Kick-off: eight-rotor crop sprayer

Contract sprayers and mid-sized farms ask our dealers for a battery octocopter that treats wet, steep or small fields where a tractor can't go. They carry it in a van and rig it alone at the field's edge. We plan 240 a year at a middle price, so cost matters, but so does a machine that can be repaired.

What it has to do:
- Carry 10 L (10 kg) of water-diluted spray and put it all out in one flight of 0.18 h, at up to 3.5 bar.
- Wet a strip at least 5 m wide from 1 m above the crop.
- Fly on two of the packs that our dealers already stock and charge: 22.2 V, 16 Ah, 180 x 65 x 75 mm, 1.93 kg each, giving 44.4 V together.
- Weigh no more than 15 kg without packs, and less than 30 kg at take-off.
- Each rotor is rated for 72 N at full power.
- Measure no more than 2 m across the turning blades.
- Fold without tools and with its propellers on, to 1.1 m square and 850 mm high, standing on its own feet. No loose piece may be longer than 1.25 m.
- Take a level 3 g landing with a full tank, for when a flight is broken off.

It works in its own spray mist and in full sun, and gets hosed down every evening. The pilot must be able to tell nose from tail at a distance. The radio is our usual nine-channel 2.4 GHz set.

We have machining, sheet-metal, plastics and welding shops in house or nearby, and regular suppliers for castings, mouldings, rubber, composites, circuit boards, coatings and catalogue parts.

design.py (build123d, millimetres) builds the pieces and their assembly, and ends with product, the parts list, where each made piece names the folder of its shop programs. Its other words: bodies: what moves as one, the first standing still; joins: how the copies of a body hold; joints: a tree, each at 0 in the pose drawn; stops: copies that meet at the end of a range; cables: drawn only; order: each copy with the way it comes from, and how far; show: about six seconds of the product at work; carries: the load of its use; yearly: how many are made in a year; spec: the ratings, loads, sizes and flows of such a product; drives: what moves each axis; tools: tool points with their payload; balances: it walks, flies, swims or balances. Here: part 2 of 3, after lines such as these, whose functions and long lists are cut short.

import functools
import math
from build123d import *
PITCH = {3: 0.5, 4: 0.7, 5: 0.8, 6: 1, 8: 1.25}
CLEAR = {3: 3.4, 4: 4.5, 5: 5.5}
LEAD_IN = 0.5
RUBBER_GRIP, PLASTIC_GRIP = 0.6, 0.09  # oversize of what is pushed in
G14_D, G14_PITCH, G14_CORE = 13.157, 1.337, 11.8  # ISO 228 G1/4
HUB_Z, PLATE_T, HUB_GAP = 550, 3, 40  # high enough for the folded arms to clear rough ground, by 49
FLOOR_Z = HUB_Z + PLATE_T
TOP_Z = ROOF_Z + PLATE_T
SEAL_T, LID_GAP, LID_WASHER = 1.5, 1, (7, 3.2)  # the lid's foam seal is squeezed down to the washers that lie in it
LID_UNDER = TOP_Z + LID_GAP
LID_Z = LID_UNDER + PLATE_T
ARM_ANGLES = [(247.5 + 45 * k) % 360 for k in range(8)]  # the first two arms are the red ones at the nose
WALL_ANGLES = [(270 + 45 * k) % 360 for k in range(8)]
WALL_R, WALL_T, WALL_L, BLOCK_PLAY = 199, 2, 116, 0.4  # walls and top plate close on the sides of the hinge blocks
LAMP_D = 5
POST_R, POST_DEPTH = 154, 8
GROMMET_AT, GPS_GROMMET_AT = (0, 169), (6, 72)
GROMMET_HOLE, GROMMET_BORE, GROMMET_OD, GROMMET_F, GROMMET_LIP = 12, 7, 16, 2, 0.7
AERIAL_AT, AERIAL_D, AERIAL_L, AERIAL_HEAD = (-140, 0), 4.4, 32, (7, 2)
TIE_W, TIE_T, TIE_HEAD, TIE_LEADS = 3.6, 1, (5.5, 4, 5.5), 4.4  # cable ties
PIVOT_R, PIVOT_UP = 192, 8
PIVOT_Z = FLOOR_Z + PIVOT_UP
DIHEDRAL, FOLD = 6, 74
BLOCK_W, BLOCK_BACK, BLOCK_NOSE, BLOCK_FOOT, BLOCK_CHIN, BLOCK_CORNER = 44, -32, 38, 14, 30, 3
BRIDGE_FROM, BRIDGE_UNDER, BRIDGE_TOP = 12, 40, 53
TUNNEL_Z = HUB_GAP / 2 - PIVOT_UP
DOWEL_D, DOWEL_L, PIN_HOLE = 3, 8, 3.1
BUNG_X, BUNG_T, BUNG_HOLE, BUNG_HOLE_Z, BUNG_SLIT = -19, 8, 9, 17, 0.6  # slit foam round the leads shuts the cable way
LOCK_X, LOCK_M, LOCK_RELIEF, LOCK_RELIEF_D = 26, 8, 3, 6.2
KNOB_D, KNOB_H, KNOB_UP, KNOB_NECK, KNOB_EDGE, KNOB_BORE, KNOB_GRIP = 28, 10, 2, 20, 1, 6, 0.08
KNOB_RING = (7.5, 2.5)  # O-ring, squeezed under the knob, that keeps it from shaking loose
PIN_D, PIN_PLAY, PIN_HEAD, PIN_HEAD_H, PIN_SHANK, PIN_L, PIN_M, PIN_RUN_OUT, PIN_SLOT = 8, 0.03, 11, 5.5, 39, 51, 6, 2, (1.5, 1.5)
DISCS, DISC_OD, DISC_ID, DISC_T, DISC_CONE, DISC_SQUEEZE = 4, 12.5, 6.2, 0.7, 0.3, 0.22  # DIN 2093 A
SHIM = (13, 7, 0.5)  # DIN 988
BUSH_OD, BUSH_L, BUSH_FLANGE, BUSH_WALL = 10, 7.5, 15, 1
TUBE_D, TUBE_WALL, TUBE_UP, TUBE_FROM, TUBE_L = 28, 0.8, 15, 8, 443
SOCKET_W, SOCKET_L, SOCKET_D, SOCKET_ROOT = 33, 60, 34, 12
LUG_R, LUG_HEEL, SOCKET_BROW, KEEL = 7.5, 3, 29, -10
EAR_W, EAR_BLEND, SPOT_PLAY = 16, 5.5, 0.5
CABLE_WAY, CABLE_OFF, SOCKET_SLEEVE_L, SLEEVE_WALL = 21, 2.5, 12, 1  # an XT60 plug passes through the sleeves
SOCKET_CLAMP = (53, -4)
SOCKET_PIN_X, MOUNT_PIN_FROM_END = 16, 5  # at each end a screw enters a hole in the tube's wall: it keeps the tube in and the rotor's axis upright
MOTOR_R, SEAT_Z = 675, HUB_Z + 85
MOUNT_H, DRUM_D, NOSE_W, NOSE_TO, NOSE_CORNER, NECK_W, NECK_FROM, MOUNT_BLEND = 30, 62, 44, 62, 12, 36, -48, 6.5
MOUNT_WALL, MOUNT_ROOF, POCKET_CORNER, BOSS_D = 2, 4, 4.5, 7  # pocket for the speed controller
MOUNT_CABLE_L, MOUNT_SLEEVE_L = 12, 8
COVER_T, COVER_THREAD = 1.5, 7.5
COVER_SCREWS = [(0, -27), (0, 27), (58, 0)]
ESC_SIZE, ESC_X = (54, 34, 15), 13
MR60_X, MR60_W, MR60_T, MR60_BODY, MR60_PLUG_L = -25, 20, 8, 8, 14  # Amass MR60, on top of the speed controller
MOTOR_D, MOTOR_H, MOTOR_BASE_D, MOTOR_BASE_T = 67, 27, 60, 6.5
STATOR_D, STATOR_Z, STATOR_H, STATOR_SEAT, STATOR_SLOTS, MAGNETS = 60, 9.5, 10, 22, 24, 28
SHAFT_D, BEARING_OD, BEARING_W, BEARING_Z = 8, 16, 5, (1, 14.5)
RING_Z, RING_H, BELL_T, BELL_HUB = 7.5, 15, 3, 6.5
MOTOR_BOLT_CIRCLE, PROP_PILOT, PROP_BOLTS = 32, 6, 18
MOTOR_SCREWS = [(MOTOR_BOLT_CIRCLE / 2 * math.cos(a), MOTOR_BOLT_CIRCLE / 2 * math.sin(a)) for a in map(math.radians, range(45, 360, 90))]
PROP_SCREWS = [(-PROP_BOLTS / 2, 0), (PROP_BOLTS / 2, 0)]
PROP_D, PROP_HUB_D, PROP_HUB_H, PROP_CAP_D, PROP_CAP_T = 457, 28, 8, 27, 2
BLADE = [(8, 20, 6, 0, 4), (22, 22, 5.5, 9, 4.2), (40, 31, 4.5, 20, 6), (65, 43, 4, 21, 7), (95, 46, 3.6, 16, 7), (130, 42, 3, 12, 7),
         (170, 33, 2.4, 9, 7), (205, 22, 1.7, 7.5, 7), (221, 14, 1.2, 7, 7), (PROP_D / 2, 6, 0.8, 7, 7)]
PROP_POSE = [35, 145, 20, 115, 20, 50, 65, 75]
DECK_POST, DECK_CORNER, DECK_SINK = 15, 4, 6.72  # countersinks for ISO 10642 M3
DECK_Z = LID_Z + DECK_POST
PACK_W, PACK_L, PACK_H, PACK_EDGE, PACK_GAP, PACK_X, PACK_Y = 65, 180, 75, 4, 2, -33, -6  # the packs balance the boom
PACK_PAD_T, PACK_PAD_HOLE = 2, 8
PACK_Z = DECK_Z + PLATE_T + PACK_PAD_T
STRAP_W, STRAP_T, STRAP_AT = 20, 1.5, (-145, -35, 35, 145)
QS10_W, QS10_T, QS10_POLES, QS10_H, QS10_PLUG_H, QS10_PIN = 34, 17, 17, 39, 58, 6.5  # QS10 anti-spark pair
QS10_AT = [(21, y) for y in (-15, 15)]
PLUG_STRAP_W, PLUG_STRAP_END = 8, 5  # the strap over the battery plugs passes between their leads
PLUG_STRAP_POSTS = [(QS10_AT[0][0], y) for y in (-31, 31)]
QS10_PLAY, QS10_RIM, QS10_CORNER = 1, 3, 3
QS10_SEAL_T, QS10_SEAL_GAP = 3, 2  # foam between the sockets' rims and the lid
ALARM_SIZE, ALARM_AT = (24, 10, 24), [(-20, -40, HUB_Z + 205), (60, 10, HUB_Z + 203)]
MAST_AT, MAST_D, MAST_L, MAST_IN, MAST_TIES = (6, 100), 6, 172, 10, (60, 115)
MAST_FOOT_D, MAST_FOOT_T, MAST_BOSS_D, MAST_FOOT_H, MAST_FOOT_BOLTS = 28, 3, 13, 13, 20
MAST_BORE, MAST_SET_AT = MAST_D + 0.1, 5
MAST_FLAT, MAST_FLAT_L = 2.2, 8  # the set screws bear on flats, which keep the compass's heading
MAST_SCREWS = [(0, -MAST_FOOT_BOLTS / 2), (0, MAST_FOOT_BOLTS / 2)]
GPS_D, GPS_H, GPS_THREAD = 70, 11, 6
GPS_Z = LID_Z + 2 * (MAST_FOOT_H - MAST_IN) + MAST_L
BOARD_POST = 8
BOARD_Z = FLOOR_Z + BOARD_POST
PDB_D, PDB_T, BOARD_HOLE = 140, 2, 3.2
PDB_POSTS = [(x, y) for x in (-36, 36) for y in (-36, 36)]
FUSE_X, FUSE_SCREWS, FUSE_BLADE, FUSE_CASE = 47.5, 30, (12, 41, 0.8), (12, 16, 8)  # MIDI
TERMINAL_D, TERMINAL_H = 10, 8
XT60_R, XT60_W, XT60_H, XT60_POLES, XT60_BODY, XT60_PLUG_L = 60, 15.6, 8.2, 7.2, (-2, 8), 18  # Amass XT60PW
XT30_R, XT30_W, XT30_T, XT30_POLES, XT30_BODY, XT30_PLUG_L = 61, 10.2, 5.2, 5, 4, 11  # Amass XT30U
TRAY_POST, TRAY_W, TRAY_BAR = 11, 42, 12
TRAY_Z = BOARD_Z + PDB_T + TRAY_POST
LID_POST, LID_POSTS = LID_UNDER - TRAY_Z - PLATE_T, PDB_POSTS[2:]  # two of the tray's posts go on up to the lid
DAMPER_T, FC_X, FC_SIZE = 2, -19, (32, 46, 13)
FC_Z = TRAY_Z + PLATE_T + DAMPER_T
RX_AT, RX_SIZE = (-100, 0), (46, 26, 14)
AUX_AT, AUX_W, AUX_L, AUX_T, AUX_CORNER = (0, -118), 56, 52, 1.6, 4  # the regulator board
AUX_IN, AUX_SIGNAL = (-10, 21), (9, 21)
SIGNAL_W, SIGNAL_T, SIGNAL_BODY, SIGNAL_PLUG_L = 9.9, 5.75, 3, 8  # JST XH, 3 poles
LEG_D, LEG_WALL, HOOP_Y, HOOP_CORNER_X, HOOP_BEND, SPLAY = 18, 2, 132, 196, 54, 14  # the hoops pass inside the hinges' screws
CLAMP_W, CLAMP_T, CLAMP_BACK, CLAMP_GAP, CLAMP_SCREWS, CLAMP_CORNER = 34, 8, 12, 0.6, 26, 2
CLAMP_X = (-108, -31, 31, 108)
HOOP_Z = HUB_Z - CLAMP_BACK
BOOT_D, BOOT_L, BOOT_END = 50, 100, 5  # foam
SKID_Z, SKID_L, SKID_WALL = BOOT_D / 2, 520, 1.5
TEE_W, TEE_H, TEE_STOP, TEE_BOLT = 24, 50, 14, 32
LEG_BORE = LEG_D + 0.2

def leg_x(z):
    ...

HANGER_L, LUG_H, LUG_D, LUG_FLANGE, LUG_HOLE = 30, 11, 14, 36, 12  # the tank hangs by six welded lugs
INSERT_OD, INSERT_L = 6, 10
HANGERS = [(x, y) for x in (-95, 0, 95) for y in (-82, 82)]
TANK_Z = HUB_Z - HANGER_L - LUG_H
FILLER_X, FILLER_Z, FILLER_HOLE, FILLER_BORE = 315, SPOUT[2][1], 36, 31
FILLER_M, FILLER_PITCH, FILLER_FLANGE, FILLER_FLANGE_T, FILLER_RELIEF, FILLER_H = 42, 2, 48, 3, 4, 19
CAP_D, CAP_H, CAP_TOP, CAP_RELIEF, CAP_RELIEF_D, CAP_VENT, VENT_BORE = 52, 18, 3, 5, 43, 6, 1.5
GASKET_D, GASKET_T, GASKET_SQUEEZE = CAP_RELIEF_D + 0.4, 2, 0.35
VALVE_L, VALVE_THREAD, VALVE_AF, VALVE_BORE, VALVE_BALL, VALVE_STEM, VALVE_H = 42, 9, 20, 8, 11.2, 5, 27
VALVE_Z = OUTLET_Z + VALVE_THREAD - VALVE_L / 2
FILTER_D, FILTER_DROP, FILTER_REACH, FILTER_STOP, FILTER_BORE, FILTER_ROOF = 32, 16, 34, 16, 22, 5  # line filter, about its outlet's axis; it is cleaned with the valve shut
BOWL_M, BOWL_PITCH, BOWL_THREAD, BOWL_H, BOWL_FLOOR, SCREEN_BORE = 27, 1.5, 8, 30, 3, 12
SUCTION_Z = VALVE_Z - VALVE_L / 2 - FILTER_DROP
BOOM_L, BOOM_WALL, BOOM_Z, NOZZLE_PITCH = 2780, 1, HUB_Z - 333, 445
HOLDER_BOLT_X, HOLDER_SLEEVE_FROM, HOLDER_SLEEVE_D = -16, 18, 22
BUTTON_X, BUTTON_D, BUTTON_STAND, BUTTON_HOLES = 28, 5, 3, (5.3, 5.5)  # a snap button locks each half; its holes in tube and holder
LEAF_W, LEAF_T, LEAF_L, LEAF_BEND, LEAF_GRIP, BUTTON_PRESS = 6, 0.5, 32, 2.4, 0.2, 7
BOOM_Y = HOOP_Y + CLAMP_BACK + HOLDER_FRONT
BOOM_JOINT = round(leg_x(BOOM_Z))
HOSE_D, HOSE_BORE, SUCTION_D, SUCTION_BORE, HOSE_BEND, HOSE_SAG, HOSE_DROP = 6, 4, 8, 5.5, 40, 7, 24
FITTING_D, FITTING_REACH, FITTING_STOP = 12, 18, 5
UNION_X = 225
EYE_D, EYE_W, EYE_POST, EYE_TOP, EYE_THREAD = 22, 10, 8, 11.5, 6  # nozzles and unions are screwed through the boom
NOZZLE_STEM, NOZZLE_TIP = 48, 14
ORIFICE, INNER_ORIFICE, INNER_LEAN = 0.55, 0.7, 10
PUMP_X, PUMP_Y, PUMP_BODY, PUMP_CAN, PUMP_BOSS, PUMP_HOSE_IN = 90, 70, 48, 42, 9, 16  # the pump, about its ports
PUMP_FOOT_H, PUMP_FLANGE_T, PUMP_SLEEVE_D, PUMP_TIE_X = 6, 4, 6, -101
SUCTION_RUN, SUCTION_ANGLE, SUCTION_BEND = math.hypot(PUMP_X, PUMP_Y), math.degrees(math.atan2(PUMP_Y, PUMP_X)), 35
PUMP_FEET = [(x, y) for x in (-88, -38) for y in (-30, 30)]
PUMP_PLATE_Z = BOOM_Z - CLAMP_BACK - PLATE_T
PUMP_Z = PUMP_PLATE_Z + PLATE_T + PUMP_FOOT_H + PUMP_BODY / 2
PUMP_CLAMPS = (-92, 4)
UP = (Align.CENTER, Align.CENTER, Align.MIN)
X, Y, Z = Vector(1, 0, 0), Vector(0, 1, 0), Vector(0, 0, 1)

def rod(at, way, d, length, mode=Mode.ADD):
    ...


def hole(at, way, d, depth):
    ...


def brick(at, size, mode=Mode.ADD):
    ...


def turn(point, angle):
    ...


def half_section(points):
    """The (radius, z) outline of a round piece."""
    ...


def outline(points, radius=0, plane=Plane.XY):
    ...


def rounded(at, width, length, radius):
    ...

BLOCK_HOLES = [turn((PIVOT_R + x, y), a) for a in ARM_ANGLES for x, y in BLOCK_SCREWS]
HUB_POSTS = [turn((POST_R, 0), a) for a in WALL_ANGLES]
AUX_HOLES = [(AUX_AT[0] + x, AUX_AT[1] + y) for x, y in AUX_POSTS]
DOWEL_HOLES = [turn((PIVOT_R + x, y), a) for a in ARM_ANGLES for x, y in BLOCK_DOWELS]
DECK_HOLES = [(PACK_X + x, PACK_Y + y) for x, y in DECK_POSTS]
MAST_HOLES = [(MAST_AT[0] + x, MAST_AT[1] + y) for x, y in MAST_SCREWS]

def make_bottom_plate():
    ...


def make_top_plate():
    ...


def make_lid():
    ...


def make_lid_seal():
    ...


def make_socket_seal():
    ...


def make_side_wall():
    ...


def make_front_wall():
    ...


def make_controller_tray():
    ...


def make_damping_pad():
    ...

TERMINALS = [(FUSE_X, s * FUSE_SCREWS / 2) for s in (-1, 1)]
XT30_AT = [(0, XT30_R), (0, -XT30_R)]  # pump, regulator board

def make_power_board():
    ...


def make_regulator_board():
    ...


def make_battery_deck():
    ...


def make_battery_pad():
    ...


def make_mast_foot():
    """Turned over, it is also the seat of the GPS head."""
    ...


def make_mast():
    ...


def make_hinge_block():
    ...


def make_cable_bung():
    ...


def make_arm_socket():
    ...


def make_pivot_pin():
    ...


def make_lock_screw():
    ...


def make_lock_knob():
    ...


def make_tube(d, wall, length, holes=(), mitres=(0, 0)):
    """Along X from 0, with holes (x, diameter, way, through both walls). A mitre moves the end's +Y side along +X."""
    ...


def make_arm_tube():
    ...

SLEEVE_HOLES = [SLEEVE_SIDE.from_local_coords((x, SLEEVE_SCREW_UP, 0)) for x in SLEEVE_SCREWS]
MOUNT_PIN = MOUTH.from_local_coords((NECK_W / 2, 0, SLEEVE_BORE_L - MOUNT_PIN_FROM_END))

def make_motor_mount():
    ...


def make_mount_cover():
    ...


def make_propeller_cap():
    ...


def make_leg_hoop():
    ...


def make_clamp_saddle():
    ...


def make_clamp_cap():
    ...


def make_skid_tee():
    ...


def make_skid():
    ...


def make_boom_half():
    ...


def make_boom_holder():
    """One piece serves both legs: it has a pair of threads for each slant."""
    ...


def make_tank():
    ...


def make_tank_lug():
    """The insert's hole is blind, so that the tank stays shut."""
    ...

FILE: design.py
# ==== Bought: drive units

def make_motor_base():
    top = STATOR_Z + STATOR_H
    with BuildPart() as base:
        Cylinder(MOTOR_BASE_D / 2, MOTOR_BASE_T, align=UP)
        chamfer(base.edges().group_by(Axis.Z)[0], 1.5)
        Cylinder(STATOR_SEAT / 2, top, align=UP)
        hole((0, 0, 0), Z, BEARING_OD - 3, top)
        hole((0, 0, 0), Z, BEARING_OD, BEARING_Z[0] + BEARING_W)
        hole((0, 0, BEARING_Z[1]), Z, BEARING_OD, BEARING_W)
        for x, y in MOTOR_SCREWS:
            hole((x, y, 0), Z, 4, MOTOR_BASE_T)
        with BuildSketch(), PolarLocations(MOTOR_BASE_D * 0.37, 4):
            SlotOverall(16, 7, rotation=90)  # drains
        extrude(amount=MOTOR_BASE_T, mode=Mode.SUBTRACT)
    return base.part


def make_motor_stator():
    with BuildPart() as stator:
        rod((0, 0, STATOR_Z), Z, STATOR_D, STATOR_H)
        revolve(half_section([(19, STATOR_Z - 2.5), (28.5, STATOR_Z - 2.5), (28.5, STATOR_Z + STATOR_H + 2.5), (19, STATOR_Z + STATOR_H + 2.5)]), Axis.Z)  # coils
        hole((0, 0, 0), Z, STATOR_SEAT, MOTOR_H)
        with PolarLocations(STATOR_D / 2 - 5, STATOR_SLOTS):
            Box(13, 1.2, MOTOR_H, align=UP, mode=Mode.SUBTRACT)
    return stator.part


def make_motor_bearing():
    with BuildPart() as bearing:
        Cylinder(BEARING_OD / 2, BEARING_W, align=UP)
        hole((0, 0, 0), Z, SHAFT_D, BEARING_W)
        for z in (0, BEARING_W - 0.4):
            revolve(half_section([(5.3, z), (6.9, z), (6.9, z + 0.4), (5.3, z + 0.4)]), Axis.Z, mode=Mode.SUBTRACT)  # shields
    return bearing.part


def make_motor_ring():
    with BuildPart() as ring:
        rod((0, 0, RING_Z), Z, MOTOR_D, RING_H)
        hole((0, 0, RING_Z), Z, STATOR_D + 0.6, RING_H)
        with PolarLocations(STATOR_D / 2 + 1, MAGNETS):
            Box(2, 1.2, MOTOR_H, align=UP, mode=Mode.SUBTRACT)  # between the magnets
    return ring.part


def make_motor_bell():
    rim, shaft, hub, top = RING_Z + RING_H, SHAFT_D / 2 - 0.02, MOTOR_H - BELL_HUB, STATOR_Z + STATOR_H + 0.05
    with BuildPart() as bell:
        revolve(half_section([(0, 0.3), (5, 0.3), (5, BEARING_Z[0] - 0.05), (shaft, BEARING_Z[0] - 0.05), (shaft, top), (5, top), (5, hub), (13, hub), (14, rim), (MOTOR_D / 2, rim),
                              (MOTOR_D / 2, rim + 1), (MOTOR_D / 2 - 3, rim + BELL_T), (14, rim + BELL_T), (13, MOTOR_H), (PROP_PILOT / 2, MOTOR_H), (PROP_PILOT / 2, MOTOR_H + 6), (0, MOTOR_H + 6)]), Axis.Z)
        with BuildSketch(Plane.XY.offset(rim)), PolarLocations(22, 6, 30):
            RectangleRounded(11, 14, 4)  # cooling windows
        extrude(amount=BELL_T, mode=Mode.SUBTRACT)
        for x, y in PROP_SCREWS:
            hole((x, y, hub), Z, 3, BELL_HUB)
    return bell.part


def blade_section(radius, chord, thickness, pitch, height, hand):
    """A cambered aerofoil; hand 1 turns anticlockwise, seen from above."""
    points = []
    for k in range(12):
        u, v = math.cos(math.tau * k / 12), math.sin(math.tau * k / 12)
        y, z = turn((u * chord / 2, v * thickness / 2 * (1 + 0.3 * u) + (1 - u * u) * chord * 0.002 * pitch), pitch)
        points.append((hand * y, height + z))
    with BuildSketch(Plane.YZ.offset(radius)) as section:
        with BuildLine():
            Spline(*points, periodic=True)
        make_face()
    return section.sketch


def make_propeller(hand):
    with BuildPart() as blade:
        loft([blade_section(*row, hand) for row in BLADE])
    with BuildPart() as propeller:
        Cylinder(PROP_HUB_D / 2, PROP_HUB_H, align=UP)
        with PolarLocations(0, 2):
            add(blade.part)
        hole((0, 0, 0), Z, PROP_PILOT + 0.05, PROP_HUB_H)
        for x, y in PROP_SCREWS:
            hole((x, y, 0), Z, 3.2, PROP_HUB_H)
    return propeller.part


def make_module(size, edge=2):
    """A cased electronic unit, standing on z = 0."""
    with BuildPart() as case:
        Box(*size, align=UP)
        fillet(case.edges().filter_by(Axis.Z), edge)
        chamfer(case.edges().group_by(Axis.Z)[-1], edge / 3)
    return case.part


ESC_SOCKET = Location(Plane((MR60_X, 0, ESC_SIZE[2] + MR60_T / 2), x_dir=Y, z_dir=X))


def make_speed_controller():
    with BuildPart() as controller:
        add(make_module(ESC_SIZE))
        add(ESC_SOCKET * make_xt_socket(MR60_W, MR60_T, MR60_BODY))
    return controller.part


def make_pump_housing():
    """Motor can with its controller, crank case and valve head. The shaft lies along X, the ports along Z."""
    half = PUMP_BODY / 2
    with BuildPart() as pump:
        with BuildSketch(Plane.YZ.offset(-34)):
            RectangleRounded(PUMP_BODY, PUMP_BODY, 9)
        extrude(amount=49)
        rod((-108, 0, 0), X, PUMP_CAN, 74)
        for y in (-17, 17):
            for z in (-17, 17):
                rod((15, y, z), X, 6, 2)  # the head's screws
        rod((15, 0, 0), X, 16, 9)  # cap of the bypass valve, which leads from the outlet back to the inlet
        for x in {x for x, _ in PUMP_FEET}:
            with BuildSketch(Plane.XY.offset(-half)), Locations((x, 0)):
                SlotCenterToCenter(2 * PUMP_FEET[-1][1], 14, rotation=90)
            extrude(amount=PUMP_FLANGE_T)
        for x, y in PUMP_FEET:
            hole((x, y, -half), Z, PUMP_SLEEVE_D + 0.2, PUMP_FLANGE_T)
        rod((0, 0, -half - 10), Z, 15, PUMP_BODY + 10 + PUMP_BOSS)
        hole((-102, 0, 0), X, 30, 62)  # inside the stator
        hole((-106, 0, 0), X, 5.06, 80)
        hole((-30, 0, 0), X, 30, 16)  # crank case, behind the diaphragm
        hole((-22, 0, 0), -Z, 2, half)  # its vent
        hole((-8, 0, 0), X, 22, 14)  # pumping chamber
        hole((0, 0, -half - 10), Z, HOSE_BORE, PUMP_BODY + 10 + PUMP_BOSS)
        hole((0, 0, half + PUMP_BOSS), -Z, SUCTION_D - PLASTIC_GRIP, PUMP_HOSE_IN)
        hole((0, 0, -half - 10), Z, HOSE_D - PLASTIC_GRIP, 14)
    return pump.part


def make_pump_rotor():
    with BuildPart() as rotor:
        rod((-105.9, 0, 0), X, 5, 84)
        rod((-101.9, 0, 0), X, 12, 12)  # spacer
        rod((-90, 0, 0), X, 29, 40)  # magnets in their sleeve
        rod((-29.9, 0, 1.5), X, 18, 12)  # eccentric
    return rotor.part


# ==== Bought: electrics

def make_pack():
    with BuildPart() as pack:
        Box(PACK_W, PACK_L - 1, PACK_H, align=UP)
        fillet(pack.edges(), PACK_EDGE)
        with BuildSketch(Plane.XZ), Locations((0, PACK_H / 2)):
            RectangleRounded(PACK_W - 12, PACK_H - 14, 12)  # end caps
        extrude(amount=PACK_L / 2, both=True)
    return pack.part


def make_strap():
    height = PLATE_T + PACK_PAD_T + PACK_H
    with BuildPart() as strap:
        with BuildSketch(Plane.XZ) as loop:
            Rectangle(PACK_W, height, align=(Align.CENTER, Align.MIN))
            fillet(loop.vertices().group_by(Axis.Y)[-1], PACK_EDGE)
            inside = loop.sketch
            offset(amount=STRAP_T)
            add(inside, mode=Mode.SUBTRACT)
        extrude(amount=STRAP_W / 2, both=True)
    return strap.part


def make_plug_strap():
    """Over both battery plugs; z = 0 is the top of the posts that hold its ends."""
    side, top = QS10_AT[1][1] + QS10_T / 2, BOARD_Z + PDB_T + QS10_H + QS10_PLUG_H - DECK_Z
    end = PLUG_STRAP_POSTS[1][1] + PLUG_STRAP_END
    half = [(side, top), (side, 0), (end, 0), (end, STRAP_T), (side + STRAP_T, STRAP_T), (side + STRAP_T, top + STRAP_T)]
    with BuildPart() as strap:
        extrude(outline(half + [(-y, z) for y, z in half[::-1]], plane=Plane.YZ), PLUG_STRAP_W / 2, both=True)
        for _, y in PLUG_STRAP_POSTS:
            hole((0, y, 0), Z, CLEAR[3], STRAP_T)
    return strap.part


def keyed(width, thickness, z=0):
    """The section of an XT plug: one end is bevelled, so that it fits one way only."""
    x, y, bevel = width / 2, thickness / 2, thickness / 3
    return outline([(-x, -y), (x - bevel, -y), (x, bevel - y), (x, y - bevel), (x - bevel, y), (-x, y)], plane=Plane.XY.offset(z))


def make_xt_socket(width, thickness, body):
    with BuildPart() as socket:
        brick((0, 0, 0), (width, thickness, body))
        extrude(keyed(width - 2 + PLASTIC_GRIP, thickness - 2, body), thickness * 0.9, dir=Z)
    return socket.part


def make_xt_plug(width, thickness, length):
    with BuildPart() as plug:
        brick((0, 0, 0), (width, thickness, length))
        chamfer(plug.edges().group_by(Axis.Z)[-1], thickness / 8)
        extrude(keyed(width - 2, thickness - 2), thickness * 0.9, dir=Z, mode=Mode.SUBTRACT)
        for k in range(3):
            for s in (-1, 1):
                brick((0, s * thickness / 2, length * (0.35 + 0.15 * k)), (width * 0.7, thickness / 10, length / 15), Mode.SUBTRACT)  # finger ribs
    return plug.part


QS10_RIM_Z = LID_UNDER - QS10_SEAL_GAP - BOARD_Z - PDB_T


def solder_pin(x):
    rod((x, 0, 0), -Z, QS10_PIN - 0.2, PDB_T + 1)


def make_battery_socket():
    """It stands on the power board and passes through the lid."""
    with BuildPart() as socket:
        extrude(rounded((0, 0), QS10_W, QS10_T, QS10_CORNER), QS10_H)
        extrude(Pos(0, 0, QS10_RIM_Z) * rounded((0, 0), QS10_W + 2 * QS10_RIM, QS10_T + 2 * QS10_RIM, QS10_CORNER + QS10_RIM), -QS10_RIM)
        extrude(keyed(QS10_W - 2 + PLASTIC_GRIP, QS10_T - 2, QS10_H), QS10_T * 0.9, dir=Z)
        for s in (-1, 1):
            solder_pin(s * QS10_POLES / 2)
    return socket.part


def make_fuse_terminal():
    with BuildPart() as terminal:
        Cylinder(TERMINAL_D / 2, TERMINAL_H, align=UP)
        solder_pin(0)
        hole((0, 0, 0), Z, 5, TERMINAL_H)
    return terminal.part


def make_fuse():
    with BuildPart() as fuse:
        extrude(rounded((0, 0), *FUSE_BLADE[:2], 3), FUSE_BLADE[2])
        brick((0, 0, (FUSE_BLADE[2] - FUSE_CASE[2]) / 2), FUSE_CASE)
        for s in (-1, 1):
            hole((0, s * FUSE_SCREWS / 2, 0), Z, CLEAR[5], FUSE_BLADE[2])
    return fuse.part


def make_tie(d):
    """Drawn tight round a rod along Z and the leads that lie on its +Y side."""
    r, small, apart = d / 2, TIE_LEADS / 2, (d + TIE_LEADS) / 2
    sin = (r - small) / apart
    cos = math.sqrt(1 - sin * sin)
    with BuildPart() as tie:
        with BuildSketch():
            for grow, mode in ((TIE_T, Mode.ADD), (0, Mode.SUBTRACT)):
                a, b = ((r + grow) * cos, (r + grow) * sin), ((small + grow) * cos, apart + (small + grow) * sin)
                with BuildLine():
                    ThreePointArc(a, (0, -r - grow), (-a[0], a[1]))
                    Line((-a[0], a[1]), (-b[0], b[1]))
                    ThreePointArc((-b[0], b[1]), (0, apart + small + grow), b)
                    Line(b, a)
                make_face(mode=mode)
        extrude(amount=TIE_W / 2, both=True)
        with Locations((0, -r - (TIE_T + TIE_HEAD[1]) / 2)):
            Box(*TIE_HEAD)
    return tie.part


def make_gps_head():
    with BuildPart() as head:
        Cylinder(GPS_D / 2, GPS_H, align=UP)
        fillet(head.edges().group_by(Axis.Z)[-1], 6)
        chamfer(head.edges().group_by(Axis.Z)[0], 2)
        for x, y in MAST_SCREWS:
            hole((x, y, 0), Z, 3, GPS_THREAD)
    return head.part


def make_lamp():
    with BuildPart() as lamp:
        Cylinder(LAMP_D / 2, 8.6, align=UP)
        fillet(lamp.edges().group_by(Axis.Z)[-1], 2.3)
        Cylinder(2.9, 1, align=UP)
        brick((0, 0, -4), (3, 0.5, 4))
    return lamp.part


def make_grommet():
    """Its lower lip is a cone, so that it pushes in from above."""
    bore, neck, flange, foot = GROMMET_BORE / 2, GROMMET_HOLE / 2, GROMMET_OD / 2, -PLATE_T - 2 * GROMMET_F
    with BuildPart() as grommet:
        revolve(half_section([(bore, GROMMET_F), (flange, GROMMET_F), (flange, 0), (neck, 0), (neck, -PLATE_T), (neck + GROMMET_LIP, -PLATE_T), (neck - GROMMET_LIP, foot), (bore, foot)]), Axis.Z)
    return grommet.part


def make_cable_sleeve(length):
    return make_tube(CABLE_WAY + RUBBER_GRIP, SLEEVE_WALL + RUBBER_GRIP / 2, length)


# ==== Bought: the liquid's way

def make_filter_head():
    """The liquid comes down into the screen and leaves from round it, along X."""
    with BuildPart() as head:
        rod((0, 0, -FILTER_DROP), Z, FILTER_D, FILTER_DROP + 10)
        fillet(head.edges().group_by(Axis.Z)[-1], 3)
        with BuildSketch():
            RegularPolygon(8.5, 6, major_radius=False)
        extrude(amount=FILTER_DROP)
        rod((0, 0, FILTER_DROP), Z, G14_D, 7)
        rod((0, 0, 0), X, 14, FILTER_REACH)
        hole((0, 0, FILTER_ROOF), -Z, FILTER_BORE, FILTER_D)
        hole((0, 0, -FILTER_DROP), Z, BOWL_M, BOWL_THREAD)
        rod((0, 0, FILTER_ROOF), -Z, SCREEN_BORE, 9)  # spigot for the screen
        hole((0, 0, -FILTER_DROP), Z, VALVE_BORE, 3 * FILTER_DROP)
        hole((FILTER_REACH, 0, 0), -X, SUCTION_BORE - 0.5, FILTER_REACH - FILTER_BORE / 2 + 2)
        hole((FILTER_STOP, 0, 0), X, SUCTION_D - PLASTIC_GRIP, FILTER_REACH)
    return head.part


def make_filter_bowl():
    with BuildPart() as bowl:
        rod((0, 0, 0), -Z, FILTER_D, BOWL_H)
        fillet(bowl.edges().group_by(Axis.Z)[0], 4)
        rod((0, 0, 0), Z, BOWL_M, BOWL_THREAD)
        hole((0, 0, BOWL_FLOOR - BOWL_H), Z, FILTER_BORE, BOWL_H + BOWL_THREAD)
        with Locations((0, 0, -BOWL_H)), PolarLocations(FILTER_D / 2 + 1, 8):
            Cylinder(2.5, BOWL_H - 6, align=UP, mode=Mode.SUBTRACT)  # finger flutes
    return bowl.part


def make_strainer():
    length = FILTER_ROOF + FILTER_DROP + BOWL_H - BOWL_FLOOR
    with BuildPart() as strainer:
        add(make_sleeve(SCREEN_BORE + 2, SCREEN_BORE, length))
        with Locations((0, 0, 3)), PolarLocations(SCREEN_BORE / 2, 6):
            Box(4, 4.5, length - 14, align=UP, mode=Mode.SUBTRACT)
    return strainer.part


def make_vent_valve():
    with BuildPart() as vent:
        add(make_plug(CAP_VENT + RUBBER_GRIP, CAP_TOP + 2, 2 * CAP_VENT, 2))
        hole((0, 0, 2), -Z, VENT_BORE, CAP_H)
    return vent.part


def make_valve_body():
    seat = VALVE_THREAD - VALVE_L / 2
    with BuildPart() as body:
        rod((-VALVE_L / 2, 0, 0), X, G14_D, VALVE_THREAD)
        rod((seat, 0, 0), X, VALVE_AF - 1, VALVE_L - VALVE_THREAD)
        for x, length in ((seat, 5), (VALVE_L / 2 - VALVE_THREAD - 2, VALVE_THREAD + 2)):
            with BuildSketch(Plane.YZ.offset(x)):
                RegularPolygon(VALVE_AF / 2, 6, major_radius=False)
            extrude(amount=length)
        rod((0, 0, 0), Z, VALVE_STEM + 5, 0.62 * VALVE_H)
        hole((-VALVE_L / 2, 0, 0), X, VALVE_BORE, VALVE_L)
        hole((VALVE_L / 2, 0, 0), -X, G14_D, VALVE_THREAD)
        Sphere(VALVE_BALL / 2 + 0.15, mode=Mode.SUBTRACT)
        hole((0, 0, 0), Z, VALVE_STEM + 0.2, VALVE_H)
    return body.part


def make_valve_handle():
    low = 0.62 * VALVE_H + 0.3
    with BuildPart() as handle:
        Sphere(VALVE_BALL / 2)
        rod((0, 0, 0), Z, VALVE_STEM, low + 1)
        hole((-VALVE_L / 2, 0, 0), X, VALVE_BORE, VALVE_L)
        with BuildSketch(Plane.XY.offset(low)):
            Circle(VALVE_STEM / 2 + 2.5)
            SlotOverall(24, 5.5)
        extrude(amount=VALVE_H - low)
    return handle.part


def push_in_barrel(z=0):
    """Two 6 mm push-in ports along X, with their release collars."""
    rod((2 - FITTING_REACH, 0, z), X, FITTING_D, 2 * FITTING_REACH - 4)
    rod((-FITTING_REACH, 0, z), X, FITTING_D - 2, 2 * FITTING_REACH)


def push_in_ports(z=0):
    hole((-FITTING_REACH, 0, z), X, HOSE_BORE, 2 * FITTING_REACH)
    for s in (-1, 1):
        hole((s * FITTING_STOP, 0, z), s * X, HOSE_D - PLASTIC_GRIP, FITTING_REACH)


def make_union():
    """It hangs by a closed eye round the boom, whose axis is X. A screw passes through eye and boom into the post."""
    with BuildPart() as union:
        rod((-EYE_W / 2, 0, 0), X, EYE_D, EYE_W)
        rod((0, 0, EYE_TOP), -Z, EYE_POST, EYE_TOP + HOSE_DROP)
        push_in_barrel(-HOSE_DROP)
        push_in_ports(-HOSE_DROP)
        hole((-EYE_W / 2, 0, 0), X, LEG_BORE, EYE_W)
        hole((0, 0, 0), Z, CLEAR[3], EYE_TOP)
        hole((0, 0, 0), -Z, 3, LEG_BORE / 2 + EYE_THREAD)
    return union.part


def make_hose_tee():
    with BuildPart() as tee:
        push_in_barrel()
        rod((0, 0, 0), Z, HOSE_D, 20)  # plug-in stem
        push_in_ports()
        hole((0, 0, 0), Z, HOSE_BORE - 0.5, 20)
    return tee.part


def nozzle_seat(lean):
    """Where the tip is screwed on; the stem leans toward -X."""
    return Pos(0, 0, -HOSE_DROP) * Rot(0, lean, 0) * Pos(0, 0, HOSE_DROP - NOZZLE_STEM)


def make_nozzle_body(lean):
    """A union with a stem, which holds the anti-drip valve."""
    seat = Plane(nozzle_seat(lean))
    with BuildPart() as body:
        add(make_union())
        rod(seat.origin, seat.z_dir, 10, NOZZLE_STEM - HOSE_DROP - HOSE_D / 2 - 1)
        rod(seat.origin, -seat.z_dir, 8, 6)  # M8 for the tip
        hole((0, 0, -HOSE_DROP), -seat.z_dir, HOSE_BORE - 0.5, NOZZLE_STEM)
    return body.part


def make_nozzle_tip(orifice):
    with BuildPart() as tip:
        revolve(half_section([(4, 0), (6, 0), (6, -9), (2.5, -NOZZLE_TIP), (orifice / 2, -NOZZLE_TIP), (orifice / 2, 1 - NOZZLE_TIP), (2, 3 - NOZZLE_TIP), (2, -6.5), (4, -6.5)]), Axis.Z)
    return tip.part


def make_plug(d, length, head_d, head_h):
    with BuildPart() as plug:
        rod((0, 0, 0), Z, head_d, head_h)
        rod((0, 0, 0), -Z, d, length)
        chamfer(plug.edges().group_by(Axis.Z)[0] + plug.edges().group_by(Axis.Z)[-1], LEAD_IN)
    return plug.part


def make_hose(points, d=HOSE_D, bore=HOSE_BORE, bend=HOSE_BEND):
    with BuildPart() as hose:
        with BuildLine() as path:
            FilletPolyline(*points, radius=bend)
        with BuildSketch(Plane(points[0], z_dir=Vector(points[1]) - Vector(points[0]))):
            Circle(d / 2)
            Circle(bore / 2, mode=Mode.SUBTRACT)
        sweep(path=path.line)
    return hose.part


def make_suction_hose():
    end = PUMP_Z + PUMP_BODY / 2 + PUMP_BOSS - PUMP_HOSE_IN - SUCTION_Z
    return make_hose([(FILTER_STOP, 0, 0), (SUCTION_RUN, 0, 0), (SUCTION_RUN, 0, end)], SUCTION_D, SUCTION_BORE, SUCTION_BEND)


def make_feed_hose(side):
    """From the tee under the pump to the union under the boom."""
    end, across = side * (UNION_X - FITTING_STOP) - PUMP_X, BOOM_Y - PUMP_Y
    return make_hose([(side * FITTING_STOP, 0, 0), (side * 42, 0, 0), (end - side * 38, across, 0), (end, across, 0)])


def make_boom_hose(span):
    """Between two fittings that are span apart; it sags a little."""
    ends = (FITTING_STOP, 40, span / 2, span - 40, span - FITTING_STOP)
    return make_hose([(x, 0, -HOSE_SAG * (x == span / 2)) for x in ends], bend=200)


def make_boot():
    with BuildPart() as boot:
        rod((0, 0, BOOT_END), -Z, BOOT_D, BOOT_L)
        fillet(boot.edges(), 4)
        hole((0, 0, 0), -Z, LEG_D - RUBBER_GRIP, BOOT_L)
    return boot.part


# ==== Bought: fasteners

HEADS = {"ISO4762": {3: (5.5, 3, 2.5), 4: (7, 4, 3)}, "ISO7380": {3: (5.7, 1.65, 2), 4: (7.6, 2.2, 2.5), 5: (9.5, 2.75, 3)}, "ISO10642": {3: (DECK_SINK, 0, 2)}}  # across, high, key
NUTS = {3: (5.5, 2.4, 4), 4: (7, 3.2, 5), 6: (10, 5.2, 7)}  # ISO 10511: flats, hexagon's height, height
STANDOFFS = {3: (5.5, 6, 6), 5: (8, 8, 10)}  # flats, stud, depth of thread
WASHER = (9, 4.3, 0.8)  # ISO 7089 M4


@functools.cache
def make_screw(name):
    kind, size = name.split(" M")
    m, length = map(int, size.split("x"))
    across, high, key = HEADS[kind][m] if kind in HEADS else (m, 0, m / 2)
    r, tip = across / 2, 0.12 * m
    head = {"ISO4762": [(m / 2, 0), (r, 0), (r, 0.9 * high), (r - 0.1 * high, high)], "ISO7380": [(m / 2, 0), (r, 0), (r, 0.15 * high), (0.85 * r, 0.55 * high), (0.45 * r, high)],
            "ISO10642": [(m / 2, m / 2 - r), (r, 0)], "ISO4026": [(r, 0)]}[kind]
    with BuildPart() as screw:
        revolve(half_section([(0, -length), (m / 2 - tip, -length), (m / 2, tip - length), *head, (0, high)]), Axis.Z)
        with BuildSketch(Plane.XY.offset(high)):
            RegularPolygon(key / 2, 6, major_radius=False)
        extrude(amount=-key / 2, mode=Mode.SUBTRACT)
    return screw.part


@functools.cache
def make_nut(m):
    flats, hexagon, height = NUTS[m]
    with BuildPart() as nut:
        with BuildSketch():
            RegularPolygon(flats / 2, 6, major_radius=False)
        extrude(amount=hexagon)
        Cylinder(0.47 * flats, height, align=UP)
        hole((0, 0, 0), Z, m, height)
    return nut.part


def make_sleeve(d, bore, length):
    with BuildPart() as sleeve:
        Cylinder(d / 2, length, align=UP)
        hole((0, 0, 0), Z, bore, length)
    return sleeve.part


def make_insert():
    with BuildPart() as insert:
        rod((0, 0, 0), -Z, INSERT_OD, INSERT_L)
        hole((0, 0, 0), -Z, 5, INSERT_L)
    return insert.part


def make_o_ring(bore, cord):
    with BuildPart() as ring:
        Torus((bore + cord) / 2, cord / 2)
    return ring.part


def make_disc_spring():
    with BuildPart() as spring:
        revolve(half_section([(DISC_OD / 2, 0), (DISC_OD / 2, DISC_T), (DISC_ID / 2, DISC_T + DISC_CONE), (DISC_ID / 2, DISC_CONE)]), Axis.Z)
    return spring.part


def make_dowel():
    with BuildPart() as dowel:
        Cylinder(DOWEL_D / 2, DOWEL_L, align=UP)
        chamfer(dowel.edges().filter_by(GeomType.CIRCLE), 0.3)
    return dowel.part


def make_standoff(m, length, male=True):
    flats, stud, depth = STANDOFFS[m]
    with BuildPart() as post:
        Cylinder(0.59 * flats, length, align=UP)
        chamfer(post.edges().filter_by(GeomType.CIRCLE), 0.08 * flats)
        with BuildSketch():
            RegularPolygon(flats / 2, 6, major_radius=False, rotation=30)
        extrude(amount=length, mode=Mode.INTERSECT)
        hole((0, 0, length), -Z, m, depth if male else POST_DEPTH)
        if male:
            rod((0, 0, 0), -Z, m - 1.3 * PITCH[m], stud)
            rod((0, 0, -stud), Z, m, stud - 1.5 * PITCH[m])
            chamfer(post.edges().group_by(Axis.Z)[0], 0.6 * PITCH[m])
        else:
            hole((0, 0, 0), Z, m, POST_DEPTH)
    return post.part


def make_bush():
    with BuildPart() as bush:
        rod((0, 0, BUSH_WALL), -Z, BUSH_OD, BUSH_L)
        chamfer(bush.edges().group_by(Axis.Z)[0], 0.3)
        rod((0, 0, 0), Z, BUSH_FLANGE, BUSH_WALL)
        hole((0, 0, BUSH_WALL), -Z, PIN_D, BUSH_L)
    return bush.part


LEAF_FLAT = BUTTON_D / 2 + 2
LEAF_BACK = LEAF_FLAT + LEAF_T / 2 - LEAF_L
LEAF_SEAT = math.sqrt((LEG_D - 2 * BOOM_WALL) ** 2 - LEAF_W ** 2) / 2 + LEAF_GRIP


def make_button_spring():
    """The tube's axis is X; the edges of the bent leaf press on its bore."""
    z = LEAF_SEAT - LEAF_T / 2
    with BuildPart() as spring:
        with BuildSketch(Plane.XZ):
            with BuildLine():
                FilletPolyline((LEAF_FLAT, z), (-LEAF_FLAT, z), (LEAF_BACK, LEAF_BEND), (LEAF_BACK, -LEAF_BEND), (-LEAF_FLAT, -z), (LEAF_FLAT, -z), radius=1.8)
            trace(line_width=LEAF_T)
        extrude(amount=LEAF_W / 2, both=True)
    return spring.part


def make_snap_button():
    with BuildPart() as button:
        rod((0, 0, LEAF_SEAT), Z, BUTTON_D, LEG_D / 2 + BUTTON_STAND - LEAF_SEAT)
        fillet(button.edges().group_by(Axis.Z)[-1], 0.4 * BUTTON_D)
    return button.part


# ==== Places

def facing(at, way):
    """Puts a piece's origin at a point, with its Z along way."""
    return Location(Plane(at, z_dir=way))


def standing(points, z, way=Z):
    return [facing((x, y, z), way) for x, y in points]


HINGES = [Rot(0, 0, a) * Pos(PIVOT_R, 0, PIVOT_Z) for a in ARM_ANGLES]
LOCKS = [hinge * Pos(LOCK_X, 0, BRIDGE_TOP) for hinge in HINGES]
PIVOT_SPRINGS = [hinge * facing((0, -BLOCK_W / 2 - SHIM[2], 0), -Y) for hinge in HINGES]
ARMS = [hinge * Rot(0, -DIHEDRAL, 0) for hinge in HINGES]
MOUNTS = [Rot(0, 0, a) * Pos(MOTOR_R, 0, SEAT_Z) for a in ARM_ANGLES]
ROTORS = [mount * Rot(0, 0, pose - a) for mount, pose, a in zip(MOUNTS, PROP_POSE, ARM_ANGLES)]
WALLS = [Rot(0, 0, a) * Location(Plane((WALL_R - WALL_T / 2, 0, FLOOR_Z + HUB_GAP / 2), x_dir=Y, z_dir=X)) for a in WALL_ANGLES]
XT60S = [Rot(0, 0, a) * Location(Plane((XT60_R + XT60_BODY[0], 0, BOARD_Z + PDB_T + XT60_H / 2), x_dir=Y, z_dir=X)) for a in ARM_ANGLES]
XT60_L = XT60_BODY[1] - XT60_BODY[0]
AUX = Pos(*AUX_AT, BOARD_Z)
XT30S = [*[Pos(x, y, BOARD_Z + PDB_T) for x, y in XT30_AT], AUX * Pos(*AUX_IN, AUX_T)]
SIGNAL = AUX * Pos(*AUX_SIGNAL, AUX_T)
DECK = Pos(PACK_X, PACK_Y, DECK_Z)
QS10S = [Pos(x, y, BOARD_Z + PDB_T) * Rot(0, 0, angle) for (x, y), angle in zip(QS10_AT, (0, 180))]  # plus is at a socket's own -X
FUSE_Z = BOARD_Z + PDB_T + TERMINAL_H
ESCS = [mount * Pos(ESC_X, 0, -MOUNT_H) for mount in MOUNTS]
ALARMS = [Location(Plane(ALARM_AT[0], x_dir=Y, z_dir=-Z)), Location(Plane(ALARM_AT[1], x_dir=Z, z_dir=-X))]
MAST_ENDS = [Pos(*MAST_AT, LID_Z), Pos(*MAST_AT, GPS_Z) * Rot(180, 0, 0)]
SIDES = [Rot(0, 0, 0), Rot(0, 0, 180)]  # right, left
SKIDS = [side * Pos(leg_x(SKID_Z), 0, SKID_Z) * Rot(0, -SPLAY, 0) for side in SIDES]
TEES = [skid * Pos(0, y, 0) for skid in SKIDS for y in (-HOOP_Y, HOOP_Y)]
TANK = Pos(0, 0, TANK_Z)
FILLER = TANK * Pos(FILLER_X, 0, FILLER_Z)
GASKET_Z = FILLER_H - GASKET_SQUEEZE
VALVE = Location(Plane((0, 0, VALVE_Z), x_dir=-Z, z_dir=Y))
SUCTION = Pos(0, 0, SUCTION_Z) * Rot(0, 0, SUCTION_ANGLE)
BOOM = Pos(0, BOOM_Y, BOOM_Z)
HOLDERS = [BOOM * Rot(0, flip, 0) * Pos(BOOM_JOINT, 0, 0) for flip in (0, 180)]
HALVES = [BOOM * side for side in SIDES]

BUTTONS = [holder * Location(Plane((BUTTON_X, 0, 0), x_dir=-X, z_dir=Y)) for holder in HOLDERS]
HOLDER_BOLTS = [half * Pos(BOOM_JOINT + HOLDER_BOLT_X, 0, 0) for half in HALVES]
UNIONS = [half * Pos(UNION_X, 0, 0) for half in HALVES]
INNER_NOZZLES = [half * Pos(NOZZLE_PITCH, 0, 0) for half in HALVES]
NOZZLES = [half * Pos(k * NOZZLE_PITCH, 0, 0) for half in HALVES for k in (2, 3)]
BOWL = SUCTION * Pos(0, 0, -FILTER_DROP)
PUMP = Pos(PUMP_X, PUMP_Y, PUMP_Z)
PUMP_PLATE = Pos(PUMP_X, PUMP_Y, PUMP_PLATE_Z)
HOSE_TEE = Pos(PUMP_X, PUMP_Y, BOOM_Z - HOSE_DROP)
# A clamp's saddle lies toward its own +Y, against the plate that carries it. On the legs, two caps are screwed to the boom's holder.
HOOP_CLAMPS = [Location(Plane((x, y, HOOP_Z), x_dir=Y, z_dir=X)) for y in (-HOOP_Y, HOOP_Y) for x in CLAMP_X]
PUMP_CLAMP_PLACES = [Location(Plane((PUMP_X + x, BOOM_Y, BOOM_Z), x_dir=-Y, z_dir=X)) for x in PUMP_CLAMPS]
LEG_CLAMPS = [Pos(s * BOOM_JOINT, HOOP_Y, BOOM_Z) * Rot(0, -s * SPLAY, 0) for s in (1, -1)]
OVER = Rot(0, 0, 180)
MAST_TIE_PLACES = [Pos(*MAST_AT, LID_Z + z) * OVER for z in MAST_TIES]
POST_TIE, PUMP_TIE = Pos(0, POST_R, FLOOR_Z + HUB_GAP / 2), PUMP * Location(Plane((PUMP_TIE_X, 0, 0), x_dir=Y, z_dir=X))
POST_CORNERS = STANDOFFS[3][0] / math.cos(math.radians(30))


def clamp_screws(clamps, y):
    return [clamp * facing((s * CLAMP_SCREWS / 2, y, 0), Y * math.copysign(1, y)) for clamp in clamps for s in (-1, 1)]


# Every screw and stud that has no lock nut is set with medium thread locker.
SCREWS = {
    "Hinge screw": "ISO7380 M4x10", "Socket clamp screw": "ISO4762 M4x16", "Socket pin screw": "ISO7380 M3x14", "Mount pin screw": "ISO7380 M3x6",
    "Mount clamp screw": "ISO4762 M3x16", "Motor screw": "ISO7380 M4x10", "Cover screw": "ISO7380 M3x8", "Propeller screw": "ISO7380 M3x16",
    "Post screw": "ISO7380 M3x8", "Lid screw": "ISO7380 M3x12", "Lid post screw": "ISO7380 M3x8", "Deck post screw": "ISO7380 M3x8", "Deck screw": "ISO10642 M3x8", "Plug strap screw": "ISO7380 M3x8",
    "Board post screw": "ISO7380 M3x6", "Tray screw": "ISO7380 M3x8", "Regulator screw": "ISO7380 M3x6", "Fuse screw": "ISO7380 M5x8", "GPS screw": "ISO7380 M3x8",
    "Mast screw": "ISO7380 M3x12", "Mast set screw": "ISO4026 M3x4", "Saddle screw": "ISO7380 M3x8", "Cap screw": "ISO7380 M3x18", "Holder clamp screw": "ISO4762 M3x30",
    "Tee bolt": "ISO4762 M4x30", "Hanger screw": "ISO7380 M5x12", "Boom screw": "ISO4762 M4x30", "Nozzle screw": "ISO7380 M3x25", "Pump screw": "ISO7380 M4x20",
}

if __name__ == "__main__":
    screw = {name: make_screw(size) for name, size in SCREWS.items()}
    block, knob, mount, socket, tube = make_hinge_block(), make_lock_knob(), make_motor_mount(), make_arm_socket(), make_arm_tube()
    pin, bush, cover, esc, wall = make_pivot_pin(), make_bush(), make_mount_cover(), make_speed_controller(), make_side_wall()
    lock_screw, socket_sleeve, mount_sleeve = make_lock_screw(), make_cable_sleeve(SOCKET_SLEEVE_L), make_cable_sleeve(MOUNT_SLEEVE_L)
    base, stator, bearing, ring, bell = make_motor_base(), make_motor_stator(), make_motor_bearing(), make_motor_ring(), make_motor_bell()
    left_hand, right_hand, prop_cap = make_propeller(-1), make_propeller(1), make_propeller_cap()
    post, tray_post, lid_post = make_standoff(3, HUB_GAP, male=False), make_standoff(3, TRAY_POST), make_standoff(3, LID_POST)
    deck_post, board_post, grommet, lid_washer = make_sleeve(6, 3, DECK_POST), make_sleeve(6, 3, BOARD_POST), make_grommet(), make_sleeve(*LID_WASHER, LID_GAP)
    spring, shim, dowel, bung = make_disc_spring(), make_sleeve(*SHIM), make_dowel(), make_cable_bung()
    phase_plug, terminal, mast_foot = make_xt_plug(MR60_W, MR60_T, MR60_PLUG_L), make_fuse_terminal(), make_mast_foot()
    knob_ring, alarm, mast_tie = make_o_ring(*KNOB_RING), make_module(ALARM_SIZE), make_tie(MAST_D)
    xt60_socket, xt60_plug = make_xt_socket(XT60_W, XT60_H, XT60_L), make_xt_plug(XT60_W, XT60_H, XT60_PLUG_L)
    xt30_socket, xt30_plug = make_xt_socket(XT30_W, XT30_T, XT30_BODY), make_xt_plug(XT30_W, XT30_T, XT30_PLUG_L)
    qs10_socket, qs10_plug, pack, strap = make_battery_socket(), make_xt_plug(QS10_W, QS10_T, QS10_PLUG_H), make_pack(), make_strap()
    hoop, saddle, cap, tee, skid, boot = make_leg_hoop(), make_clamp_saddle(), make_clamp_cap(), make_skid_tee(), make_skid(), make_boot()
    lug, insert, hanger = make_tank_lug(), make_insert(), make_standoff(5, HANGER_L)
    holder, boom_half, button, leaf, union = make_boom_holder(), make_boom_half(), make_snap_button(), make_button_spring(), make_union()
    nozzle, tip, inner_nozzle, inner_tip = make_nozzle_body(0), make_nozzle_tip(ORIFICE), make_nozzle_body(INNER_LEAN), make_nozzle_tip(INNER_ORIFICE)
    short_hose, long_hose = make_boom_hose(NOZZLE_PITCH - UNION_X), make_boom_hose(NOZZLE_PITCH)
    blank, tube_plug = make_plug(HOSE_D, FITTING_REACH - FITTING_STOP, 8, 6), make_plug(LEG_D - 2 * BOOM_WALL + RUBBER_GRIP, 11, LEG_D, 3)
    pump_foot, pump_sleeve, washer = make_sleeve(14, PUMP_SLEEVE_D, PUMP_FOOT_H), make_sleeve(PUMP_SLEEVE_D, WASHER[1], PUMP_FOOT_H + PUMP_FLANGE_T), make_sleeve(*WASHER)
    assembly = Compound(children=[
        Pos(0, 0, HUB_Z) * make_bottom_plate(),  # Bottom plate-1
        Pos(0, 0, TOP_Z) * Rot(180, 0, 0) * make_top_plate(),  # Top plate-1
        Pos(0, 0, TOP_Z) * make_lid_seal(),  # Lid seal-1
        *[place * lid_washer for place in standing(HUB_POSTS, TOP_Z)],  # Lid washer
        Pos(0, 0, LID_UNDER) * make_lid(),  # Lid-1
        WALLS[0] * make_front_wall(),  # Front wall-1
        *[place * wall for place in WALLS[1:]],  # Side wall
        WALLS[0] * Pos(0, 0, -1) * make_lamp(),  # Status lamp-1
        *[place * post for place in standing(HUB_POSTS, FLOOR_Z)],  # Hub post
        *[place * screw["Post screw"] for place in standing(HUB_POSTS, HUB_Z, -Z)],  # Post screw
        *[place * screw["Lid screw"] for place in standing(HUB_POSTS, LID_Z)],  # Lid screw
        *[place * grommet for place in (Pos(*GROMMET_AT, FLOOR_Z), Pos(*GPS_GROMMET_AT, LID_Z))],  # Grommet
        POST_TIE * make_tie(POST_CORNERS),  # Post tie-1

        *[hinge * block for hinge in HINGES[:2]],  # Front hinge block
        *[hinge * block for hinge in HINGES[2:]],  # Hinge block
        *[place * screw["Hinge screw"] for place in standing(BLOCK_HOLES, HUB_Z, -Z) + standing(BLOCK_HOLES, TOP_Z)],  # Hinge screw
        *[place * dowel for place in standing(DOWEL_HOLES, HUB_Z)],  # Hinge dowel
        *[hinge * Location(Plane((BUNG_X, 0, TUNNEL_Z), x_dir=Y, z_dir=X)) * bung for hinge in HINGES],  # Cable bung
        *[hinge * facing((0, SOCKET_W / 2 + BUSH_WALL, 0), Y) * pin for hinge in HINGES],  # Pivot pin
        *[place * Pos(0, 0, -SHIM[2]) * shim for place in PIVOT_SPRINGS],  # Pivot shim
        *[place * Pos(0, 0, k * DISC_T) * spring for place in PIVOT_SPRINGS for k in range(DISCS)],  # Pivot spring
        *[place * Pos(0, 0, DISCS * DISC_T + DISC_CONE - DISC_SQUEEZE) * make_nut(PIN_M) for place in PIVOT_SPRINGS],  # Pivot nut
        *[place * lock_screw for place in LOCKS],  # Lock screw
        *[place * Pos(0, 0, KNOB_UP / 2) * knob_ring for place in LOCKS],  # Knob ring
        *[place * Pos(0, 0, KNOB_UP) * knob for place in LOCKS[:2]],  # Front lock knob
        *[place * Pos(0, 0, KNOB_UP) * knob for place in LOCKS[2:]],  # Lock knob

        *[arm * socket for arm in ARMS],  # Arm socket
        *[arm * facing((0, s * SOCKET_W / 2, 0), s * Y) * bush for arm in ARMS for s in (1, -1)],  # Pivot bush
        *[arm * Pos(TUBE_FROM, 0, TUBE_UP) * tube for arm in ARMS],  # Arm tube
        *[arm * Pos(TUBE_FROM - SOCKET_SLEEVE_L, 0, TUBE_UP + CABLE_OFF) * socket_sleeve for arm in ARMS],  # Socket cable sleeve
        *[arm * Pos(TUBE_FROM + TUBE_L, 0, TUBE_UP - CABLE_OFF) * mount_sleeve for arm in ARMS],  # Mount cable sleeve
        *[arm * facing((SOCKET_CLAMP[0], EAR_W / 2, SOCKET_CLAMP[1]), Y) * screw["Socket clamp screw"] for arm in ARMS],  # Socket clamp screw
        *[arm * facing((SOCKET_PIN_X, 0, KEEL), -Z) * screw["Socket pin screw"] for arm in ARMS],  # Socket pin screw
        *[place * mount for place in MOUNTS[:2]],  # Front motor mount
        *[place * mount for place in MOUNTS[2:]],  # Motor mount
        *[place * facing(at + Y * (EAR_W / 2), Y) * screw["Mount clamp screw"] for place in MOUNTS for at in SLEEVE_HOLES],  # Mount clamp screw
        *[place * facing(MOUNT_PIN, Y) * screw["Mount pin screw"] for place in MOUNTS],  # Mount pin screw
        *[place * Pos(0, 0, -MOUNT_H - COVER_T) * cover for place in MOUNTS],  # Mount cover
        *[place * at * screw["Cover screw"] for place in MOUNTS for at in standing(COVER_SCREWS, -MOUNT_H - COVER_T, -Z)],  # Cover screw
        *[place * esc for place in ESCS],  # Speed controller
        *[place * ESC_SOCKET * Pos(0, 0, MR60_BODY) * phase_plug for place in ESCS],  # Phase plug
        *[place * base for place in MOUNTS],  # Motor base
        *[place * stator for place in MOUNTS],  # Motor stator
        *[place * Pos(0, 0, z) * bearing for place in MOUNTS for z in BEARING_Z],  # Motor bearing
        *[place * at * screw["Motor screw"] for place in MOUNTS for at in standing(MOTOR_SCREWS, -MOUNT_ROOF, -Z)],  # Motor screw
        *[rotor * bell for rotor in ROTORS],  # Motor bell
        *[rotor * ring for rotor in ROTORS],  # Motor magnet ring
        *[rotor * Pos(0, 0, MOTOR_H) * right_hand for rotor in ROTORS[0::2]],  # Anticlockwise propeller
        *[rotor * Pos(0, 0, MOTOR_H) * left_hand for rotor in ROTORS[1::2]],  # Clockwise propeller
        *[rotor * Pos(0, 0, MOTOR_H + PROP_HUB_H) * prop_cap for rotor in ROTORS],  # Propeller cap
        *[rotor * at * screw["Propeller screw"] for rotor in ROTORS for at in standing(PROP_SCREWS, MOTOR_H + PROP_HUB_H + PROP_CAP_T)],  # Propeller screw

        Pos(0, 0, BOARD_Z) * make_power_board(),  # Power board-1
        *[place * board_post for place in standing(PDB_POSTS + AUX_HOLES, FLOOR_Z)],  # Board post
        *[place * screw["Board post screw"] for place in standing(PDB_POSTS + AUX_HOLES, HUB_Z, -Z)],  # Board post screw
        *[place * terminal for place in standing(TERMINALS, BOARD_Z + PDB_T)],  # Fuse terminal
        Pos(FUSE_X, 0, FUSE_Z) * make_fuse(),  # Main fuse-1
        *[place * screw["Fuse screw"] for place in standing(TERMINALS, FUSE_Z + FUSE_BLADE[2])],  # Fuse screw
        *[place * xt60_socket for place in XT60S],  # Arm socket XT60
        *[place * Pos(0, 0, XT60_L) * xt60_plug for place in XT60S],  # Arm plug XT60
        *[place * xt30_socket for place in XT30S],  # Socket XT30
        *[place * Pos(0, 0, XT30_BODY) * xt30_plug for place in XT30S],  # Plug XT30
        *[place * tray_post for place in standing(PDB_POSTS, BOARD_Z + PDB_T)],  # Tray post
        Pos(0, 0, TRAY_Z) * make_controller_tray(),  # Controller tray-1
        *[place * screw["Tray screw"] for place in standing(PDB_POSTS[:2], TRAY_Z + PLATE_T)],  # Tray screw
        *[place * lid_post for place in standing(LID_POSTS, TRAY_Z + PLATE_T)],  # Lid post
        *[place * screw["Lid post screw"] for place in standing(LID_POSTS, LID_Z)],  # Lid post screw
        Pos(FC_X, 0, TRAY_Z + PLATE_T) * make_damping_pad(),  # Damping pad-1
        Pos(FC_X, 0, FC_Z) * make_module(FC_SIZE, 3),  # Flight controller-1
        Pos(*RX_AT, FLOOR_Z) * make_module(RX_SIZE),  # Receiver-1
        Pos(*AERIAL_AT, FLOOR_Z) * make_plug(AERIAL_D, AERIAL_L, *AERIAL_HEAD),  # Aerial-1
        AUX * make_regulator_board(),  # Regulator board-1
        *[place * screw["Regulator screw"] for place in standing(AUX_HOLES, BOARD_Z + AUX_T)],  # Regulator screw
        SIGNAL * make_xt_socket(SIGNAL_W, SIGNAL_T, SIGNAL_BODY),  # Signal socket-1
        SIGNAL * Pos(0, 0, SIGNAL_BODY) * make_xt_plug(SIGNAL_W, SIGNAL_T, SIGNAL_PLUG_L),  # Signal plug-1

        *[place * deck_post for place in standing(DECK_HOLES + PLUG_STRAP_POSTS, LID_Z)],  # Deck post
        *[place * screw["Deck post screw"] for place in standing(DECK_HOLES + PLUG_STRAP_POSTS, LID_UNDER, -Z)],  # Deck post screw
        *[place * screw["Deck screw"] for place in standing(DECK_HOLES, DECK_Z + PLATE_T)],  # Deck screw
        DECK * make_battery_deck(),  # Battery deck-1
        DECK * Pos(0, 0, PLATE_T) * make_battery_pad(),  # Battery pad-1
        *[Pos(PACK_X, PACK_Y + s * (PACK_L + PACK_GAP) / 2, PACK_Z) * pack for s in (-1, 1)],  # Battery pack
        *[DECK * Pos(0, y, 0) * strap for y in STRAP_AT],  # Battery strap
        *[place * qs10_socket for place in QS10S],  # Battery socket QS10
        Pos(0, 0, LID_UNDER - QS10_SEAL_GAP) * make_socket_seal(),  # Socket seal-1
        *[place * Pos(0, 0, QS10_H) * qs10_plug for place in QS10S],  # Battery plug QS10
        Pos(QS10_AT[0][0], 0, DECK_Z) * make_plug_strap(),  # Plug strap-1
        *[place * screw["Plug strap screw"] for place in standing(PLUG_STRAP_POSTS, DECK_Z + STRAP_T)],  # Plug strap screw
        ALARMS[0] * alarm,  # Front alarm plug-1
        ALARMS[1] * alarm,  # Rear alarm plug-1
        MAST_ENDS[0] * mast_foot,  # Mast foot-1
        *[place * screw["Mast screw"] for place in standing(MAST_HOLES, LID_Z + MAST_FOOT_T)],  # Mast screw
        *[place * make_nut(3) for place in standing(MAST_HOLES, LID_UNDER, -Z)],  # Mast nut
        MAST_ENDS[0] * Pos(0, 0, MAST_FOOT_H - MAST_IN) * make_mast(),  # Mast-1
        MAST_ENDS[1] * mast_foot,  # GPS seat-1
        *[end * facing((MAST_FLAT + 4, 0, MAST_FOOT_H - MAST_SET_AT), X) * screw["Mast set screw"] for end in MAST_ENDS],  # Mast set screw
        Pos(*MAST_AT, GPS_Z) * make_gps_head(),  # GPS head-1
        *[place * screw["GPS screw"] for place in standing(MAST_HOLES, GPS_Z - MAST_FOOT_T, -Z)],  # GPS screw
        *[place * mast_tie for place in MAST_TIE_PLACES],  # Mast tie

        *[Pos(0, y, HOOP_Z) * hoop for y in (-HOOP_Y, HOOP_Y)],  # Leg hoop
        *[place * saddle for place in HOOP_CLAMPS + PUMP_CLAMP_PLACES],  # Clamp saddle
        *[place * OVER * cap for place in HOOP_CLAMPS + PUMP_CLAMP_PLACES + [clamp * OVER for clamp in LEG_CLAMPS] + LEG_CLAMPS],  # Clamp cap
        *[place * screw["Saddle screw"] for place in clamp_screws(HOOP_CLAMPS + PUMP_CLAMP_PLACES, CLAMP_BACK + PLATE_T)],  # Saddle screw
        *[place * screw["Cap screw"] for place in clamp_screws(HOOP_CLAMPS + PUMP_CLAMP_PLACES, -CLAMP_BACK)],  # Cap screw
        *[place * tee for place in TEES],  # Skid tee
        *[place * Rot(0, 0, 90) * Pos(-SKID_L / 2, 0, 0) * skid for place in SKIDS],  # Skid
        *[place * facing((0, s * SKID_L / 2, 0), s * Y) * boot for place in SKIDS for s in (-1, 1)],  # Skid boot
        *[place * at * screw["Tee bolt"] for place in TEES for at in (facing((TEE_W / 2, 0, 0), X), facing((0, TEE_W / 2, TEE_BOLT), Y))],  # Tee bolt
        *[place * at * make_nut(4) for place in TEES for at in (facing((-TEE_W / 2, 0, 0), -X), facing((0, -TEE_W / 2, TEE_BOLT), -Y))],  # Tee nut

        TANK * make_tank(),  # Tank-1
        *[place * lug for place in standing(HANGERS, TANK_Z)],  # Tank lug
